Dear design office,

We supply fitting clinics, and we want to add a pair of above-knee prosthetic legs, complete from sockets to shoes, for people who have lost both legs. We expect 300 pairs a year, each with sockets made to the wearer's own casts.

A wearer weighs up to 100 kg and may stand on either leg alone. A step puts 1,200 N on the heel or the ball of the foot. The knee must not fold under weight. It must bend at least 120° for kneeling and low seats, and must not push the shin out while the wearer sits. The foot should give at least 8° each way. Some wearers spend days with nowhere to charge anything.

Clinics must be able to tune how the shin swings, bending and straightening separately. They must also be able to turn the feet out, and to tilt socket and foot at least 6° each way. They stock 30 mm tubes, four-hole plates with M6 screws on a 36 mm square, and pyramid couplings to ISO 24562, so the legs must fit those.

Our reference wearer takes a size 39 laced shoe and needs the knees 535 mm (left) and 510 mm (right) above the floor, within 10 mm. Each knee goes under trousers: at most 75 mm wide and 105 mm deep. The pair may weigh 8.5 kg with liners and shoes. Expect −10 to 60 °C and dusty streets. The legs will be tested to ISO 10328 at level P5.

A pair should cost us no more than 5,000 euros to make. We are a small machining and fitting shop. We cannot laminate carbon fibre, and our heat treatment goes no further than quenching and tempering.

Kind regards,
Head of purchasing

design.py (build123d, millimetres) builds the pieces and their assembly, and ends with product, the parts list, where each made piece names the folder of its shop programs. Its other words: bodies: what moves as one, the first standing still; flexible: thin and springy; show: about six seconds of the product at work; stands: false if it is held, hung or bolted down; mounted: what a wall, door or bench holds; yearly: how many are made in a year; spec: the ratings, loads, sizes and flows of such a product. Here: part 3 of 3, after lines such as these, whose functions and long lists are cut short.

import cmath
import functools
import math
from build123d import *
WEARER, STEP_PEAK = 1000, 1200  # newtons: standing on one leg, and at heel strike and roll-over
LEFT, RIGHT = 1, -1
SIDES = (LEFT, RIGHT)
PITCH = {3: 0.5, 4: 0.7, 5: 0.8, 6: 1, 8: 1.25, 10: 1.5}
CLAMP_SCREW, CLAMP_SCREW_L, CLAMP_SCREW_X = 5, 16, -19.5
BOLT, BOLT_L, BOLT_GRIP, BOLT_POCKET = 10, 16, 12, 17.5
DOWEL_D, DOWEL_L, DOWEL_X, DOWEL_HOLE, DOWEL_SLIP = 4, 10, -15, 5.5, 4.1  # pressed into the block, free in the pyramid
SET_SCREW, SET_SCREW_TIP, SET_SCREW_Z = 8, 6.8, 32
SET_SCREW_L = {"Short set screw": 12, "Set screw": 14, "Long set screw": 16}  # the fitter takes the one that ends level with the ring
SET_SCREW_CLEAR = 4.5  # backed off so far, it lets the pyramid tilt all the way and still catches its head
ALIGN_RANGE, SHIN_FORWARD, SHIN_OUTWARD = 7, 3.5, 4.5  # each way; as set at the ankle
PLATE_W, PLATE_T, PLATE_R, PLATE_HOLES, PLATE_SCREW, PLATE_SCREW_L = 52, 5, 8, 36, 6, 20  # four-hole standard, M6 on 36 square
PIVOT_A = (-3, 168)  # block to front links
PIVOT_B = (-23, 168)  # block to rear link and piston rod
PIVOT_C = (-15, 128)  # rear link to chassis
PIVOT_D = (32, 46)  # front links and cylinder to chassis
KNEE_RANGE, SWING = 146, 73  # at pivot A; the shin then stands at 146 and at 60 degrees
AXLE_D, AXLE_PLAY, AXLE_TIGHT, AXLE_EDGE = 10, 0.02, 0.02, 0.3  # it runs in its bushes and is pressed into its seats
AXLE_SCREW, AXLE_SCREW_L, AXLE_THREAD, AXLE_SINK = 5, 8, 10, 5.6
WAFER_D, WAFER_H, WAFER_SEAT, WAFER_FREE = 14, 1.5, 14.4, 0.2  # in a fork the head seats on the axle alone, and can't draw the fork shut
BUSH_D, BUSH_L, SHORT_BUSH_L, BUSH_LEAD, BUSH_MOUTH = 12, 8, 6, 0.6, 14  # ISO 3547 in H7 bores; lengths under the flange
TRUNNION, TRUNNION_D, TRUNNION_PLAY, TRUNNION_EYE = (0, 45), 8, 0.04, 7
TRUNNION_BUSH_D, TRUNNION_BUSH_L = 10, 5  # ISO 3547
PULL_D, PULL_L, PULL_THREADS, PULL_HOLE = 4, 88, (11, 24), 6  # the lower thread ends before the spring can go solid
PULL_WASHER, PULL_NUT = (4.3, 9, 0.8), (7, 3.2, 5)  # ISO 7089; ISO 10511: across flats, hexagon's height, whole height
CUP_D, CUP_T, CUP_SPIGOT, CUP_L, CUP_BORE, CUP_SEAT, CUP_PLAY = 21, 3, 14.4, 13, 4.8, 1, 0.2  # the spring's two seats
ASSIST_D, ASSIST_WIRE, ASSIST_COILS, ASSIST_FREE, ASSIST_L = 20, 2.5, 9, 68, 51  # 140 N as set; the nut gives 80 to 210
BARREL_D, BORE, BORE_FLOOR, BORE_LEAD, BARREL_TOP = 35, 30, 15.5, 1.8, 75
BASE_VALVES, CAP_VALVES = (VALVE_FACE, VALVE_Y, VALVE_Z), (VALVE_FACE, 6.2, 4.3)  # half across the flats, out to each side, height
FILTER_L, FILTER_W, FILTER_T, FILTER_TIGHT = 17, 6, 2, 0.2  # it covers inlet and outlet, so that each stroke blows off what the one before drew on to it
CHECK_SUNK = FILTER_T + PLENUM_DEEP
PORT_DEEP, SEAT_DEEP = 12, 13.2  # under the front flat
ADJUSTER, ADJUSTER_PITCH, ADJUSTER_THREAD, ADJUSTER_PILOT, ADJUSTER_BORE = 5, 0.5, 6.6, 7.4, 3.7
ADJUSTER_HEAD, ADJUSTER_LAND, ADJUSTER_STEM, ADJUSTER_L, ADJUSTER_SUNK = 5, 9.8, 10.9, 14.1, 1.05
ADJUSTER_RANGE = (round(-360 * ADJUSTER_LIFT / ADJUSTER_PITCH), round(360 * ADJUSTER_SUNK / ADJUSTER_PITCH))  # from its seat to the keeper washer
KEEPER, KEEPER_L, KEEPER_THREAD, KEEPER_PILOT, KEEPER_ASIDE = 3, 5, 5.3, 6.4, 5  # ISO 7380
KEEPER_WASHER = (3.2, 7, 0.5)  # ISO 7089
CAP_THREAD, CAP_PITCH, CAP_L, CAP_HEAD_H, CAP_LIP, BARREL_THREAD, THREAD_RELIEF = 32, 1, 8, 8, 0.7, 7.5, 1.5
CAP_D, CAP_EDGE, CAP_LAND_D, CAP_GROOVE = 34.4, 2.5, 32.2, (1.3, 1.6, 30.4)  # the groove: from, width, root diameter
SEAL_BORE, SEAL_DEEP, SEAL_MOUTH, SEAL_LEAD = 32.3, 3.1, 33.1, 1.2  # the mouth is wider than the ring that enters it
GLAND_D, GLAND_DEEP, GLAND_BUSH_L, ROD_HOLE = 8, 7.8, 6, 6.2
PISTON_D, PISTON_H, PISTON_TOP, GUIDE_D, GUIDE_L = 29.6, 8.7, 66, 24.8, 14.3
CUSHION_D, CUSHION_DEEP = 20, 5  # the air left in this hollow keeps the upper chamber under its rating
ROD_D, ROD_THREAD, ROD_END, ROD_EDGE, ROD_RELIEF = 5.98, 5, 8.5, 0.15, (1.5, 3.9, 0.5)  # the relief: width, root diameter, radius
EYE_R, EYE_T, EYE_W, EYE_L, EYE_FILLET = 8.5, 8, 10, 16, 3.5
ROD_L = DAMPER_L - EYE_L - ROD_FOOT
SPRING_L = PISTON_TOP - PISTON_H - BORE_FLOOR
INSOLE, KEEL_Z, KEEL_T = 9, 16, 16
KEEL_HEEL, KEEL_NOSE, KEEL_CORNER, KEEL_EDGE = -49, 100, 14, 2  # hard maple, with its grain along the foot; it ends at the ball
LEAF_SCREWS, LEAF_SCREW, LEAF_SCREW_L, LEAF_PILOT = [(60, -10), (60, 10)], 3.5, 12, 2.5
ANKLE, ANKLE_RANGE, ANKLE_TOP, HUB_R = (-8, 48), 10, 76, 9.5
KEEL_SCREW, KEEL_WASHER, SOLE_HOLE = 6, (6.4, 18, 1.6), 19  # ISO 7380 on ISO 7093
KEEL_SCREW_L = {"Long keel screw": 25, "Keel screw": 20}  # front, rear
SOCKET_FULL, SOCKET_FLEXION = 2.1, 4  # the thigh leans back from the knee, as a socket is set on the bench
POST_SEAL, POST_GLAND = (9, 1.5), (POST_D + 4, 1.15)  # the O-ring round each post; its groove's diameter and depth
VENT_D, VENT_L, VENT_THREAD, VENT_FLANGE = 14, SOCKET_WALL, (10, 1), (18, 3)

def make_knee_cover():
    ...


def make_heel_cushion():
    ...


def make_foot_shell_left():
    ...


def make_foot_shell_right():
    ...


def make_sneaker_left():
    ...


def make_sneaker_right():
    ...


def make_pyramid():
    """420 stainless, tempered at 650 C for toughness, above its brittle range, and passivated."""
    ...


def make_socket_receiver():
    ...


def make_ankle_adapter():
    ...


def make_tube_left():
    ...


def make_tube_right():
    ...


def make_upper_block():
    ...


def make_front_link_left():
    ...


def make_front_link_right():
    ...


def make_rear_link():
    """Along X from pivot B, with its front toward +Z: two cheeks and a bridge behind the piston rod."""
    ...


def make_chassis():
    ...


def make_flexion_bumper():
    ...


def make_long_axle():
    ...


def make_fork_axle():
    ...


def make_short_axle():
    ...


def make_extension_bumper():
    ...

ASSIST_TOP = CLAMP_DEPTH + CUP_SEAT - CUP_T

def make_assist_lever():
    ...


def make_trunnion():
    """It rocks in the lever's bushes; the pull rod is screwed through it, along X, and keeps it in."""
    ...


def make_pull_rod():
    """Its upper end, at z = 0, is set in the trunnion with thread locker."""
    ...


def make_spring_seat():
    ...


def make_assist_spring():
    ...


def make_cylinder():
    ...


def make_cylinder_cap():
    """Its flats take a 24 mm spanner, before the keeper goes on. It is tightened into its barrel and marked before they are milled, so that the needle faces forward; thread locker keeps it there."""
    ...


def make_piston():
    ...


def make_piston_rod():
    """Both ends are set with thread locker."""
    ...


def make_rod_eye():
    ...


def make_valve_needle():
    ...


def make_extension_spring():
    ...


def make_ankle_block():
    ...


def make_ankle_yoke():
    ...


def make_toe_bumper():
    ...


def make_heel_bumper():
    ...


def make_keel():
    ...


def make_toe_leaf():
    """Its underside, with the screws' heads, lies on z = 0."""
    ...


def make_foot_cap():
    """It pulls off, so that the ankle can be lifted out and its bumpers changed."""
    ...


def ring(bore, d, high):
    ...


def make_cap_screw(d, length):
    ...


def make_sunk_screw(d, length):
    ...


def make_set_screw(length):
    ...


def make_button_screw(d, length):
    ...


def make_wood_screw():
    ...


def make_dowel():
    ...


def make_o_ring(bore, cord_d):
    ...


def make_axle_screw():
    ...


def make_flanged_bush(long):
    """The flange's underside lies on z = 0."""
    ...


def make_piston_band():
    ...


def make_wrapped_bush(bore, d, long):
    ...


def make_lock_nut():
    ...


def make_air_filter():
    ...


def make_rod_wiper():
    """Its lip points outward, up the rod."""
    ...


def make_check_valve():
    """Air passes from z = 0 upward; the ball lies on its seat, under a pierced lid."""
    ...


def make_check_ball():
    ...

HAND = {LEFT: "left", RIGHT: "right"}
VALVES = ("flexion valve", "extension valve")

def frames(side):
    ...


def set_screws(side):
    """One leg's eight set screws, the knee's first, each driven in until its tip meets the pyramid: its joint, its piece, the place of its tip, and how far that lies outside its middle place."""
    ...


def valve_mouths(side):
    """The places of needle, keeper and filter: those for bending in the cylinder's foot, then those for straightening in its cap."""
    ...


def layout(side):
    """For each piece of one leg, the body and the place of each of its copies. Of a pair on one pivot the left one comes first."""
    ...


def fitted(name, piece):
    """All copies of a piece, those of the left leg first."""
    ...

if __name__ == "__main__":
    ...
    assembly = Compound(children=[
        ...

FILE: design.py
        *fitted("Socket receiver", make_socket_receiver()),  # Socket receiver
        *fitted("Plate screw, thread lock", make_sunk_screw(PLATE_SCREW, PLATE_SCREW_L)),  # Plate screw, thread lock
        *fitted("Short set screw, thread lock", make_set_screw(SET_SCREW_L["Short set screw"])),  # Short set screw, thread lock
        *fitted("Set screw, thread lock", make_set_screw(SET_SCREW_L["Set screw"])),  # Set screw, thread lock
        *fitted("Long set screw, thread lock", make_set_screw(SET_SCREW_L["Long set screw"])),  # Long set screw, thread lock
        *fitted("Pyramid", make_pyramid()),  # Pyramid
        *fitted("Pyramid bolt, thread lock", make_cap_screw(BOLT, BOLT_L)),  # Pyramid bolt, thread lock
        *fitted("Dowel", make_dowel()),  # Dowel
        *fitted("Upper block", make_upper_block()),  # Upper block
        *fitted("Extension bumper", make_extension_bumper()),  # Extension bumper
        *fitted("Front link left", make_front_link_left()),  # Front link left
        *fitted("Front link right", make_front_link_right()),  # Front link right
        *fitted("Knee cover", make_knee_cover()),  # Knee cover
        *fitted("Rear link", make_rear_link()),  # Rear link
        *fitted("Chassis", make_chassis()),  # Chassis
        *fitted("Flexion bumper", make_flexion_bumper()),  # Flexion bumper
        *fitted("Assist lever", make_assist_lever()),  # Assist lever
        *fitted("Trunnion bush", make_wrapped_bush(TRUNNION_D, TRUNNION_BUSH_D, TRUNNION_BUSH_L)),  # Trunnion bush
        *fitted("Trunnion", make_trunnion()),  # Trunnion
        *fitted("Pull rod", make_pull_rod()),  # Pull rod
        *fitted("Spring seat", make_spring_seat()),  # Spring seat
        *fitted("Assist spring", make_assist_spring()),  # Assist spring
        *fitted("Assist washer", ring(*PULL_WASHER)),  # Assist washer
        *fitted("Assist nut", make_lock_nut()),  # Assist nut
        *fitted("Long axle", make_long_axle()),  # Long axle
        *fitted("Fork axle", make_fork_axle()),  # Fork axle
        *fitted("Short axle", make_short_axle()),  # Short axle
        *fitted("Axle screw, thread lock", make_axle_screw()),  # Axle screw, thread lock
        *fitted("Flanged bush", make_flanged_bush(BUSH_L)),  # Flanged bush
        *fitted("Short flanged bush", make_flanged_bush(SHORT_BUSH_L)),  # Short flanged bush
        *fitted("Bush", make_wrapped_bush(AXLE_D, BUSH_D, BUSH_L)),  # Bush
        *fitted("Clamp screw, thread lock", make_cap_screw(CLAMP_SCREW, CLAMP_SCREW_L)),  # Clamp screw, thread lock
        *fitted("Cylinder", make_cylinder()),  # Cylinder
        *fitted("Cylinder cap", make_cylinder_cap()),  # Cylinder cap
        *fitted("Cap seal", make_o_ring(30, 1.2)),  # Cap seal
        *fitted("Rod bush", make_wrapped_bush(6, GLAND_D, GLAND_BUSH_L)),  # Rod bush
        *fitted("Rod seal", make_o_ring(6, 1.2)),  # Rod seal
        *fitted("Rod wiper", make_rod_wiper()),  # Rod wiper
        *fitted("Air filter", make_air_filter()),  # Air filter
        *fitted("Valve needle", make_valve_needle()),  # Valve needle
        *fitted("Needle seal", make_o_ring(2, 1)),  # Needle seal
        *fitted("Keeper washer", ring(*KEEPER_WASHER)),  # Keeper washer
        *fitted("Keeper screw, thread lock", make_button_screw(KEEPER, KEEPER_L)),  # Keeper screw, thread lock
        *fitted("Check valve", make_check_valve()),  # Check valve
        *fitted("Check ball", make_check_ball()),  # Check ball
        *fitted("Extension spring", make_extension_spring()),  # Extension spring
        *fitted("Piston", make_piston()),  # Piston
        *fitted("Piston seal", make_o_ring(26, 2)),  # Piston seal

        *fitted("Piston band", make_piston_band()),  # Piston band
        *fitted("Piston rod", make_piston_rod()),  # Piston rod
        *fitted("Rod eye", make_rod_eye()),  # Rod eye
        *fitted("Tube left", make_tube_left()),  # Tube left
        *fitted("Tube right", make_tube_right()),  # Tube right
        *fitted("Ankle adapter", make_ankle_adapter()),  # Ankle adapter
        *fitted("Ankle block", make_ankle_block()),  # Ankle block
        *fitted("Ankle yoke", make_ankle_yoke()),  # Ankle yoke
        *fitted("Toe bumper", make_toe_bumper()),  # Toe bumper
        *fitted("Heel bumper", make_heel_bumper()),  # Heel bumper
        *fitted("Keel", make_keel()),  # Keel
        *fitted("Keel washer", ring(*KEEL_WASHER)),  # Keel washer
        *fitted("Long keel screw, thread lock", make_button_screw(KEEL_SCREW, KEEL_SCREW_L["Long keel screw"])),  # Long keel screw, thread lock
        *fitted("Keel screw, thread lock", make_button_screw(KEEL_SCREW, KEEL_SCREW_L["Keel screw"])),  # Keel screw, thread lock
        *fitted("Toe leaf", make_toe_leaf()),  # Toe leaf
        *fitted("Leaf screw", make_wood_screw()),  # Leaf screw
        *fitted("Heel cushion", make_heel_cushion()),  # Heel cushion
        *fitted("Foot shell left", make_foot_shell_left()),  # Foot shell left
        *fitted("Foot shell right", make_foot_shell_right()),  # Foot shell right
        *fitted("Foot cap", make_foot_cap()),  # Foot cap
        *fitted("Sneaker left", make_sneaker_left()),  # Sneaker left
        *fitted("Sneaker right", make_sneaker_right()),  # Sneaker right
    ])


# ---------------------------------------------------------------- the product
def copies(side, name):
    """The names of a piece's copies in one leg."""
    before = len(layout(LEFT).get(name, [])) if side == RIGHT else 0
    return [f"{name}-{before + k + 1}" for k in range(len(layout(side)[name]))]


def leg(side):
    """One leg's bodies, joins, joints and order of assembly."""
    f, hand = frames(side), HAND[side]
    every = lambda name: copies(side, name)
    one = lambda name: every(name)[0]
    its = lambda word: f"{hand} {word}"
    whose = lambda owner: "upper blocks" if owner == "block" else its(owner)
    spot = lambda frame, x=0, y=0, z=0: [round(v, 4) for v in (f[frame] * Pos(x, y, z)).position]
    way = lambda frame, x=0, y=0, z=0: [round(v, 6) for v in ((f[frame] * Pos(x, y, z)).position - f[frame].position).normalized()]
    pivot = lambda p, frame="knee": {"at": spot(frame, p[0], 0, p[1]), "axis": way(frame, y=1)}
    socket, liner, tube, shell, sneaker = (one(f"{name} {hand}") for name in ("Socket", "Liner", "Tube", "Foot shell", "Sneaker"))
    flanged, short, bushes, axle_screws, bumpers = (every(name) for name in ("Flanged bush", "Short flanged bush", "Bush", "Axle screw, thread lock", "Extension bumper"))
    axles, forks, clamp_screws, links = every("Long axle"), every("Fork axle"), every("Clamp screw, thread lock"), [one("Front link left"), one("Front link right")]
    block, rear, chassis, cylinder, cap = (one(name) for name in ("Upper block", "Rear link", "Chassis", "Cylinder", "Cylinder cap"))

    bodies = {}
    for name, places in layout(side).items():
        for copy, (owner, _) in zip(every(name), places):
            bodies.setdefault(whose(owner), []).append(copy)

    joins = [*([bush, housing, "press"] for bush, housing in zip(flanged + short, [block] * 2 + [chassis] * 2 + [one("Ankle block")] * 2 + [rear] * 4)),
             *([bush, housing, "press"] for bush, housing in zip(bushes, [cylinder] * 2 + [one("Rod eye")])),
             *([axle, link, "press"] for axle in axles for link in links),
             [one("Short axle"), block, "press"], [forks[0], chassis, "press"], [forks[1], one("Ankle yoke"), "press"],
             *([bush, one("Assist lever"), "press"] for bush in every("Trunnion bush")),
             *([dowel, seat, "press"] for dowel, seat in zip(every("Dowel"), (block, one("Ankle block")))),
             *([part, housing, "press"] for name in ("Check valve", "Air filter") for part, housing in zip(every(name), (cylinder, cap))),
             *([one("Knee cover"), link, "press"] for link in links),
             [one("Rod bush"), cap, "press"], [one("Rod wiper"), cap, "press"], *([bumper, block, "press"] for bumper in bumpers),
             *([one(f"{end} bumper"), one("Ankle yoke"), "press"] for end in ("Toe", "Heel")),
             [one("Ankle adapter"), tube, "clamp"],
             *([shell, one(name), "overmould"] for name in ("Keel", "Toe leaf")), *([one(name), shell, "press"] for name in ("Foot cap", "Heel cushion")),
             [one("Flexion bumper"), chassis, "glue"],
             [one("Socket cup"), socket, "weld"],
             [one("Valve seat"), socket, "weld"],  # polypropylene takes no glue: the seat is spun in
             [liner, socket, "press"]]  # by its seal ring; it is rolled on to the limb, and goes in and out with it

    hinge = lambda name, on, moves, place, **more: {"name": its(name), "type": "hinge", "on": whose(on), "moves": whose(moves), **place, **more}
    along = lambda at: {"at": [round(v, 4) for v in at.position], "axis": [round(v, 6) for v in (at * Pos(0, 0, 1)).position - at.position]}
    lifted = {"left knee": SWING}
    pyramids, receivers = every("Pyramid"), (one("Socket receiver"), one("Ankle adapter"))
    screws = [(joint, bodies[its(joint)][0], tip, back, k // 4) for k, (joint, _, tip, back) in enumerate(set_screws(side))]
    undone = lambda k: {its(joint): round(360 * (SET_SCREW_CLEAR - back) / PITCH[SET_SCREW]) for joint, _, _, back, n in screws if n == k}
    tilts = lambda tilt, lean: {"tilt": [-ALIGN_RANGE - tilt, ALIGN_RANGE - tilt], "lean": [-ALIGN_RANGE - lean, ALIGN_RANGE - lean], "turn": [-1, 1]}
    joints = [
        *({"name": its(joint), "type": "screw", "on": whose(("socket", "tube")[k]), "moves": its(joint), **along(tip), "pitch": PITCH[SET_SCREW],
           "range": [0, round(360 * (SET_SCREW_L["Set screw"] - back) / PITCH[SET_SCREW])], "comes_out": True, "holds_by": [screw, pyramids[k]]} for joint, screw, tip, back, k in screws),
        {"name": its("socket alignment"), "type": "ball", "on": whose("block"), "moves": its("socket"), **along(f["knee_dome"]), "range": tilts(0, 0),
         "after": undone(0), "holds_by": [receivers[0], pyramids[0]]},
        {"name": its("ankle alignment"), "type": "ball", "on": its("tube"), "moves": its("ankle block"), **along(f["shin"]), "range": tilts(SHIN_FORWARD, SHIN_OUTWARD) if side == LEFT else tilts(SHIN_OUTWARD, SHIN_FORWARD),
         "after": undone(1), "holds_by": [receivers[1], pyramids[1]]},
        # The wearer's weight and the springs hold the knee on its stop, and the hip's swing bends it
        hinge("knee", "block", "front links", pivot(PIVOT_A), range=[0, KNEE_RANGE], holds_by="load", **({"after": lifted} if side == RIGHT else {})),
        hinge("lower front pivot", "front links", "chassis", pivot(PIVOT_D)),
        hinge("upper rear pivot", "block", "rear link", pivot(PIVOT_B)),
        hinge("trunnion", "front links", "pull rod", pivot(TRUNNION)),
        hinge("cylinder pivot", "chassis", "cylinder", pivot(PIVOT_D)),
        {"name": its("piston"), "type": "slide", "on": its("cylinder"), "moves": its("piston"), "at": spot("damper", z=PISTON_TOP), "axis": way("damper", z=-1)},
        *({"name": its(valve), "type": "screw", "on": its("cylinder"), "moves": its(valve), **along(at), "pitch": ADJUSTER_PITCH, "range": list(ADJUSTER_RANGE), "holds_by": [seal, housing]}
          for valve, (at, *_), seal, housing in zip(VALVES, valve_mouths(side), every("Needle seal"), (cylinder, cap))),
        hinge("toe-out", "chassis", "tube", along(f["knee"]), holds_by=[chassis, tube], after=lifted),  # it turns only while its clamp screw is slack
        hinge("ankle", "ankle block", "foot", pivot(ANKLE, "foot"), range=[-ANKLE_RANGE, ANKLE_RANGE], holds_by="load"),  # the bumpers centre it and carry a step; its stops take a stumble
    ]
    loops = [{"between": [its("rear link"), its("chassis")], **pivot(PIVOT_C)}, {"between": [its("piston"), whose("block")], **pivot(PIVOT_B)},
             {"between": [its("pull rod"), its("chassis")], "type": "slot", "along": way("knee", z=1), **pivot((0, ASSIST_TOP + CUP_T - CUP_L + 1))}]  # the upper seat guides the rod
    stops = [{"joint": its("knee"), "at": 0, "between": [rear, bumpers[0]]}, {"joint": its("knee"), "at": KNEE_RANGE, "between": [socket, one("Flexion bumper")]},
             *({"joint": its("ankle"), "at": end, "between": [one("Ankle block"), one("Ankle yoke")]} for end in (-ANKLE_RANGE, ANKLE_RANGE)),
             *({"joint": its(valve), "at": end, "between": [needle, stop]} for valve, needle, *ends in zip(VALVES, every("Valve needle"), (cylinder, cap), every("Keeper washer"))
               for end, stop in zip(ADJUSTER_RANGE, ends))]
    springs = [{"copy": one("Extension spring"), "from": [its("cylinder"), spot("damper", z=BORE_FLOOR)], "to": [its("piston"), spot("damper", z=BORE_FLOOR + SPRING_L)]},
               {"copy": one("Assist spring"), "from": [its("pull rod"), spot("knee", z=ASSIST_TOP - ASSIST_L)], "to": [its("chassis"), spot("knee", z=ASSIST_TOP)]}]
    bends = [[one("Toe bumper"), one("Ankle block")], [one("Heel bumper"), one("Ankle block")]]

    def put(what, frame=None, x=0, y=0, z=0, travel=30):
        return {"put": what if isinstance(what, list) else [what], **({"from": way(frame, x, y, z), "travel": travel} if frame else {})}

    def both(items, frame="knee", travel=30):
        return [put(item, frame, y=s, travel=travel) for item, s in zip(items, SIDES)]

    group = lambda name, *steps: {"group": its(name), "steps": list(steps)}
    built = lambda name: "@" + its(name)
    pyramid = lambda k, frame: [put(every("Dowel")[k], frame, z=1), put(every("Pyramid")[k], frame, z=1), put(every("Pyramid bolt, thread lock")[k], frame, z=-1, travel=50)]
    valves = lambda k: [put([every("Check valve")[k], every("Check ball")[k]], "damper", x=-1), put(every("Air filter")[k], "damper", x=-1), put(built(f"needle {k + 1}"), "damper", x=1)]
    keeper = lambda k: [put(every(name)[k], "damper", x=1) for name in ("Keeper washer", "Keeper screw, thread lock")]
    aligned = lambda k: [{"put": [screw], "from": along(tip)["axis"], "travel": 20} for _, screw, tip, _, n in screws if n == k]
    thigh = (-math.tan(math.radians(SOCKET_FLEXION)), 0, 1)
    order = [
        group("block", put(block), *both(flanged[:2]), put(bumpers, "rear", z=-1, travel=40), *pyramid(0, "knee")),
        group("rear link", put(rear), *both(short[:2]), *both(short[2:])),
        *(group(f"needle {k + 1}", put(needle), put(seal, "damper", x=-1, travel=12)) for k, (needle, seal) in enumerate(zip(every("Valve needle"), every("Needle seal")))),
        group("piston", put(one("Piston")), put(one("Piston seal"), "damper", z=1, travel=10), put(one("Piston band"), "damper", z=-1, travel=20), put(one("Piston rod"), "damper", z=1)),
        group("cap", put(cap), put(one("Cap seal"), "damper", z=-1, travel=12), put(one("Rod seal"), "damper", z=-1), put(one("Rod bush"), "damper", z=-1), put(one("Rod wiper"), "damper", z=1), *valves(1)),
        group("eye", put(one("Rod eye")), put(bushes[2], "damper", y=1)),
        group("cylinder", put(cylinder), *both(bushes[:2], "damper"), *valves(0), *keeper(0), put(one("Extension spring"), "damper", z=1, travel=80),
              put(built("piston"), "damper", z=1, travel=60), put(built("cap"), "damper", z=1, travel=70), *keeper(1), put(built("eye"), "damper", z=1)),
        group("lever", put(one("Assist lever")), *both(every("Trunnion bush")), put(one("Trunnion"), "knee", y=1)),
        group("knee", put(chassis), put(one("Flexion bumper"), "knee", x=-1), *both(flanged[2:4]), put(built("lever"), "knee", x=1, travel=60), put(one("Pull rod"), "knee", z=-1, travel=60),
              put(built("rear link"), "knee", z=1), put(forks[0], "knee", y=1, travel=60), *both(axle_screws[4:6]),
              put(built("cylinder"), "damper", x=1, travel=60), put(axles[1], "knee", y=1, travel=60),
              put(built("block"), "rear", z=1, travel=60), put(one("Short axle"), "knee", y=1, travel=50), *both(axle_screws[2:4]),
              put(axles[0], "knee", y=1, travel=60), *both(links), *both([[axle_screws[n], axle_screws[6 + n]] for n in (0, 1)]),
              # The spring is wound up last; its nut stands below the clamp's mouth, where the fitter reaches it with the tube off
              *(put(part, "knee", z=-1, travel=80) for part in (one("Spring seat"), one("Assist spring"), every("Spring seat")[1], one("Assist washer"), one("Assist nut")))),
        group("ankle block", put(one("Ankle block")), *both(flanged[4:], "foot"), *pyramid(1, "foot")),
        group("ankle", put(one("Ankle yoke")), put(one("Toe bumper"), "foot", z=1), put(built("ankle block"), "foot", z=1, travel=40), put(forks[1], "foot", y=1, travel=60),
              *both(axle_screws[8:], "foot"), put(one("Heel bumper"), "foot", z=-1, travel=40)),
        group("foot", put(one("Keel")), *(put(every(name), "foot", z=-1) for name in ("Toe leaf", "Leaf screw")), put(shell, "foot", z=1), put(built("ankle"), "foot", z=1, travel=70),
              *(put(every(name), "foot", z=-1) for name in ("Keel washer", "Long keel screw, thread lock", "Keel screw, thread lock", "Heel cushion")), put(one("Foot cap"), "foot", z=1)),
        group("anchor", put(one("Anchor plate")), put(every("Post seal"), "socket", z=-1, travel=12)),
        group("socket", put(socket), put(one("Socket cup"), "socket", z=1, travel=320), put(built("anchor"), "socket", z=1, travel=320),
              put(one("Socket receiver"), "socket", z=-1), put(every("Plate screw, thread lock"), "socket", z=-1),
              *(put(one(name), "vent", z=1) for name in ("Valve seat", "Suction valve")), put(liner, "socket", *thigh, travel=320)),
        group("leg", put(built("foot")), put(one("Ankle adapter"), "foot", z=1), *aligned(1), put(tube, "shin", z=1), put(clamp_screws[1], "shin", y=1),
              put(built("knee"), "knee", z=1, travel=80), put(clamp_screws[0], "knee", y=1), put(built("socket"), "knee", z=1), *aligned(0),
              {"put": [sneaker], "in_place": "tied"}),  # it is pulled on over the heel, then laced
        put(built("leg"), "knee", y=side, travel=100),
        put(one("Knee cover"), "knee", x=1, travel=70),  # last, once the valves are tuned
    ]
    carries = [{"on": [one("Keel")], "newtons": WEARER, "way": way("knee", z=1)}]  # the floor's push, with the whole weight on one leg
    # With its needle shut, the lower chamber comes to about 18 bar at the end of its stroke, and the upper to about 23
    flows = [{"of": "air", "bar": 30, "in": spot("damper", face - PORT_DEEP, y, chamber), "out": spot("damper", CHECK_SUNK + 1 - face, y, base + z), "bore": 0.4,
              "open": {its(valve): ADJUSTER_RANGE[1]}, "shut": {its(valve): ADJUSTER_RANGE[0]}}
             for valve, (face, y, z), base, chamber in zip(VALVES, (BASE_VALVES, CAP_VALVES), (0, BARREL_TOP), (BORE_FLOOR, BARREL_TOP - CAP_L))]
    loads = [{"on": one("Keel"), "newtons": STEP_PEAK, "way": way("foot", z=1), "at": spot("foot", x, 0, KEEL_Z + KEEL_T / 2)} for x in (KEEL_HEEL + 7, KEEL_NOSE - 3)]  # heel strike, roll-over
    return dict(flows=flows, loads=loads, carries=carries, bodies=bodies, joins=joins, joints=joints, loops=loops, stops=stops, springs=springs, bends=bends, order=order)


def thread(male, d, pitch, start, end):
    return {"male": male, "d": d, "pitch": pitch, "from": list(start), "to": list(end)}


def needle_thread(face, y, z):
    return thread(False, ADJUSTER, ADJUSTER_PITCH, (face, y, z), (face - ADJUSTER_THREAD, y, z))


def made(folder, material, finish, **more):
    return {"folder": folder, "material": material, "finish": finish, **more}


ALLOY, SATIN, GLOSS_BLACK, SKIN = "aluminium 7075-T6", "#aaa49a anodised", "#141212 plastic", "#c8966e plastic"
LINED_STEEL = "mild steel strip with sintered bronze and PTFE lining"
LEGS = [leg(side) for side in SIDES]
gathered = lambda key: [item for each in LEGS for item in each[key]]

product = {
    "name": "Pair of above-knee prosthetic legs with pneumatic four-bar knees",
    "yearly": 300,
    # There are no drives, cables or boards: the wearer's hips do all the work
    "mounted": ["Socket left-1", "Socket right-1"],  # the wearer's thighs hold the sockets
    "stands": False,
    "pieces": {
        **{f"Socket {hand}": made(f"socket_{hand}", "PP", GLOSS_BLACK) for hand in HAND.values()},
        **{f"Liner {hand}": {"bought": "silicone thigh liner with seal ring, 3 mm", "material": "silicone", "finish": "grey rubber", "grams": 360} for hand in HAND.values()},
        "Socket cup": made("socket_cup", "PP", GLOSS_BLACK),
        "Anchor plate": made("anchor_plate", ALLOY, SATIN),
        "Post seal": {"bought": "ORING {}x{}".format(*POST_SEAL), "material": "rubber NBR"},
        "Valve seat": {"bought": "weld-in seat for a suction socket valve, M10 x 1", "material": "PP", "finish": "black plastic", "grams": 0.9,
                       "threads": [thread(False, *VENT_THREAD, (0, 0, VENT_FLANGE[1]), (0, 0, -VENT_L))]},
        "Suction valve": {"bought": "one-way suction socket valve with its seal, M10 x 1", "material": "ABS", "finish": "black plastic", "grams": 1.5,
                          "threads": [thread(True, *VENT_THREAD, (0, 0, 0), (0, 0, -VENT_L - VENT_FLANGE[1]))]},
        "Socket receiver": made("socket_receiver", "stainless steel 420", "polished stainless steel"),
        "Plate screw, thread lock": {"bought": f"ISO10642 M{PLATE_SCREW}x{PLATE_SCREW_L}", "finish": "blackened steel"},
        **{f"{name}, thread lock": {"bought": f"ISO4026 M{SET_SCREW}x{length}", "finish": "blackened steel"} for name, length in SET_SCREW_L.items()},
        "Pyramid": made("pyramid", "stainless steel 420", "stainless steel"),
        "Pyramid bolt, thread lock": {"bought": f"ISO4762 M{BOLT}x{BOLT_L}"},
        "Dowel": {"bought": f"ISO2338 {DOWEL_D}x{DOWEL_L}"},
        "Upper block": made("upper_block", ALLOY, SATIN),
        "Extension bumper": made("extension_bumper", "TPU", "black rubber"),
        **{f"Front link {hand}": made(f"front_link_{hand}", ALLOY, SATIN) for hand in HAND.values()},
        "Knee cover": made("knee_cover", "PC-ABS", GLOSS_BLACK),
        "Rear link": made("rear_link", ALLOY, SATIN),
        "Chassis": made("chassis", ALLOY, SATIN),
        "Flexion bumper": made("flexion_bumper", "TPU", "black rubber"),
        "Assist lever": made("assist_lever", ALLOY, SATIN),
        "Trunnion bush": {"bought": "wrapped composite bush 8 x 10 x 5", "material": LINED_STEEL, "finish": "bronze", "grams": 1.1},
        "Trunnion": made("trunnion", "stainless steel 303", "stainless steel", threads=[thread(False, PULL_D, PITCH[PULL_D], (-TRUNNION_D / 2, 0, 0), (TRUNNION_D / 2, 0, 0))]),
        "Pull rod": made("pull_rod", "stainless steel 304", "stainless steel",
                         threads=[thread(True, PULL_D, PITCH[PULL_D], (0, 0, start), (0, 0, end)) for start, end in ((0, -PULL_THREADS[0]), (-PULL_L, PULL_THREADS[1] - PULL_L))]),
        "Spring seat": made("spring_seat", "acetal (POM)", "black plastic"),
        "Assist spring": made("assist_spring", "spring steel", "zinc steel"),
        "Assist washer": {"bought": f"ISO7089 M{PULL_D}"},
        "Assist nut": {"bought": f"ISO10511 M{PULL_D}"},
        **{f"{size} axle": made(f"{size.lower()}_axle", "stainless steel 420", "stainless steel") for size in ("Long", "Fork", "Short")},
        "Axle screw, thread lock": {"bought": f"wafer head socket screw M{AXLE_SCREW} x {AXLE_SCREW_L}, head {WAFER_D} x {WAFER_H}", "material": "stainless steel 304", "finish": "stainless steel", "grams": 2.8,
                                    "threads": [thread(True, AXLE_SCREW, PITCH[AXLE_SCREW], (0, 0, 0), (0, 0, -AXLE_SCREW_L))]},
        "Flanged bush": {"bought": "flanged composite bush 10 x 12 x 9, flange 18", "material": LINED_STEEL, "finish": "tin-plated steel", "grams": 3.4},
        "Short flanged bush": {"bought": "flanged composite bush 10 x 12 x 7, flange 18", "material": LINED_STEEL, "finish": "tin-plated steel", "grams": 2.9},
        "Bush": {"bought": "wrapped composite bush 10 x 12 x 8", "material": LINED_STEEL, "finish": "bronze", "grams": 2.1},
        "Clamp screw, thread lock": {"bought": f"ISO4762 M{CLAMP_SCREW}x{CLAMP_SCREW_L}", "finish": "blackened steel"},
        "Cylinder": made("cylinder", ALLOY, "dark grey anodised aluminium",
                         threads=[thread(False, CAP_THREAD, CAP_PITCH, (0, 0, BARREL_TOP - SEAL_DEEP), (0, 0, BARREL_TOP - BARREL_THREAD)), needle_thread(*BASE_VALVES)]),
        "Cylinder cap": made("cylinder_cap", ALLOY, SATIN, threads=[thread(True, CAP_THREAD, CAP_PITCH, (0, 0, -CAP_L), (0, 0, -CAP_GROOVE[0] - CAP_GROOVE[1])), needle_thread(*CAP_VALVES)]),
        "Cap seal": {"bought": "ORING 30x1.2", "material": "rubber NBR"},
        "Rod bush": {"bought": "wrapped composite bush 6 x 8 x 6", "material": LINED_STEEL, "finish": "bronze", "grams": 1},
        "Rod seal": {"bought": "ORING 6x1.2", "material": "rubber NBR"},
        "Rod wiper": {"bought": "press-in wiper ring 6 x 10 x 2, NBR on a steel ring", "material": "rubber NBR", "finish": "black rubber", "grams": 0.2},
        "Air filter": {"bought": f"sintered polyethylene air filter plate {FILTER_L} x {FILTER_W} x {FILTER_T}, 10 micron", "material": "HDPE", "finish": "white plastic", "grams": 0.1},
        "Valve needle": made("valve_needle", "brass C360", "brass", threads=[thread(True, ADJUSTER, ADJUSTER_PITCH, (0, 0, -ADJUSTER_HEAD), (0, 0, 0))]),
        "Needle seal": {"bought": "ORING 2x1", "material": "rubber NBR"},
        "Keeper washer": {"bought": f"ISO7089 M{KEEPER}"},
        "Keeper screw, thread lock": {"bought": f"ISO7380 M{KEEPER}x{KEEPER_L}"},
        "Check valve": {"bought": "press-in ball check valve 5.5 x 7.3", "material": "stainless steel 303", "finish": "stainless steel", "grams": 0.9},
        "Check ball": {"bought": "press-in ball check valve 5.5 x 7.3", "material": "stainless steel 420", "finish": "stainless steel", "grams": 0.06},
        "Extension spring": made("extension_spring", "spring steel", "steel"),
        "Piston": made("piston", ALLOY, SATIN, threads=[thread(False, ROD_THREAD, PITCH[ROD_THREAD], (0, 0, -CUSHION_DEEP), (0, 0, -CUSHION_DEEP - ROD_END - 1.5))]),
        "Piston seal": {"bought": "ORING 26x2", "material": "rubber NBR"},
        "Piston band": {"bought": "split PTFE guide ring 27 x 30 x 2.5", "material": "PTFE", "finish": "white plastic", "grams": 0.7, "flexible": True},
        "Piston rod": made("piston_rod", "stainless steel 420", "stainless steel",
                           threads=[thread(True, ROD_THREAD, PITCH[ROD_THREAD], (0, 0, way * (ROD_L / 2 + ROD_RELIEF[0])), (0, 0, way * (ROD_L / 2 + ROD_END))) for way in (1, -1)]),
        "Rod eye": made("rod_eye", ALLOY, SATIN, threads=[thread(False, ROD_THREAD, PITCH[ROD_THREAD], (0, 0, -EYE_L), (0, 0, -BUSH_D / 2))]),
        **{f"Tube {hand}": made(f"tube_{hand}", "aluminium 7075-T6", "black anodised") for hand in HAND.values()},
        "Ankle adapter": made("ankle_adapter", "stainless steel 420", "polished stainless steel"),
        "Ankle block": made("ankle_block", ALLOY, SATIN),
        "Ankle yoke": made("ankle_yoke", ALLOY, SATIN),
        "Toe bumper": made("toe_bumper", "TPU", "red rubber"),
        "Heel bumper": made("heel_bumper", "TPU", "red rubber"),
        "Keel": made("keel", "maple", "maple"),
        "Keel washer": {"bought": f"large washer ISO7093 M{KEEL_SCREW}, 18 x 1.6", "material": "stainless steel 304", "finish": "stainless steel", "grams": 2.8},
        **{f"{name}, thread lock": {"bought": f"ISO7380 M{KEEL_SCREW}x{length}"} for name, length in KEEL_SCREW_L.items()},
        "Toe leaf": made("toe_leaf", "acetal (POM)", "white plastic"),
        "Leaf screw": {"bought": f"WOOD {LEAF_SCREW}x{LEAF_SCREW_L}"},
        "Heel cushion": made("heel_cushion", "rubber NR", "grey rubber"),
        **{f"Foot shell {hand}": made(f"foot_shell_{hand}", "foam", SKIN) for hand in HAND.values()},
        "Foot cap": made("foot_cap", "ABS", SKIN),
        **{f"Sneaker {hand}": {"bought": "laced leather sneaker with a rubber cup sole, size 39", "material": "leather", "finish": "#f4f0ea plastic", "grams": 310} for hand in HAND.values()},
    },
    "bodies": {"upper blocks": [], **LEGS[0]["bodies"], **LEGS[1]["bodies"]} | {"upper blocks": [copy for each in LEGS for copy in each["bodies"]["upper blocks"]]},
    **{key: gathered(key) for key in ("joins", "joints", "loops", "stops", "springs", "bends", "carries", "order")},
    "spec": {"flows": gathered("flows"), "loads": gathered("loads"), "celsius": [-10, 60],
             "grams": 7400},  # an estimate: 3.0 kg a leg, and its liner and sneaker
    "show": [{"move": {"left ankle": -ANKLE_RANGE, "right ankle": ANKLE_RANGE}, "seconds": 1},
             {"move": {"left knee": SWING, "left ankle": 0, "right ankle": 0}, "seconds": 1},
             {"move": {"left knee": 110, "right knee": 110}, "seconds": 1.5},
             {"move": {"left knee": SWING, "right knee": 0}, "seconds": 1.5},
             {"move": {"left knee": 0}, "seconds": 1}],
}
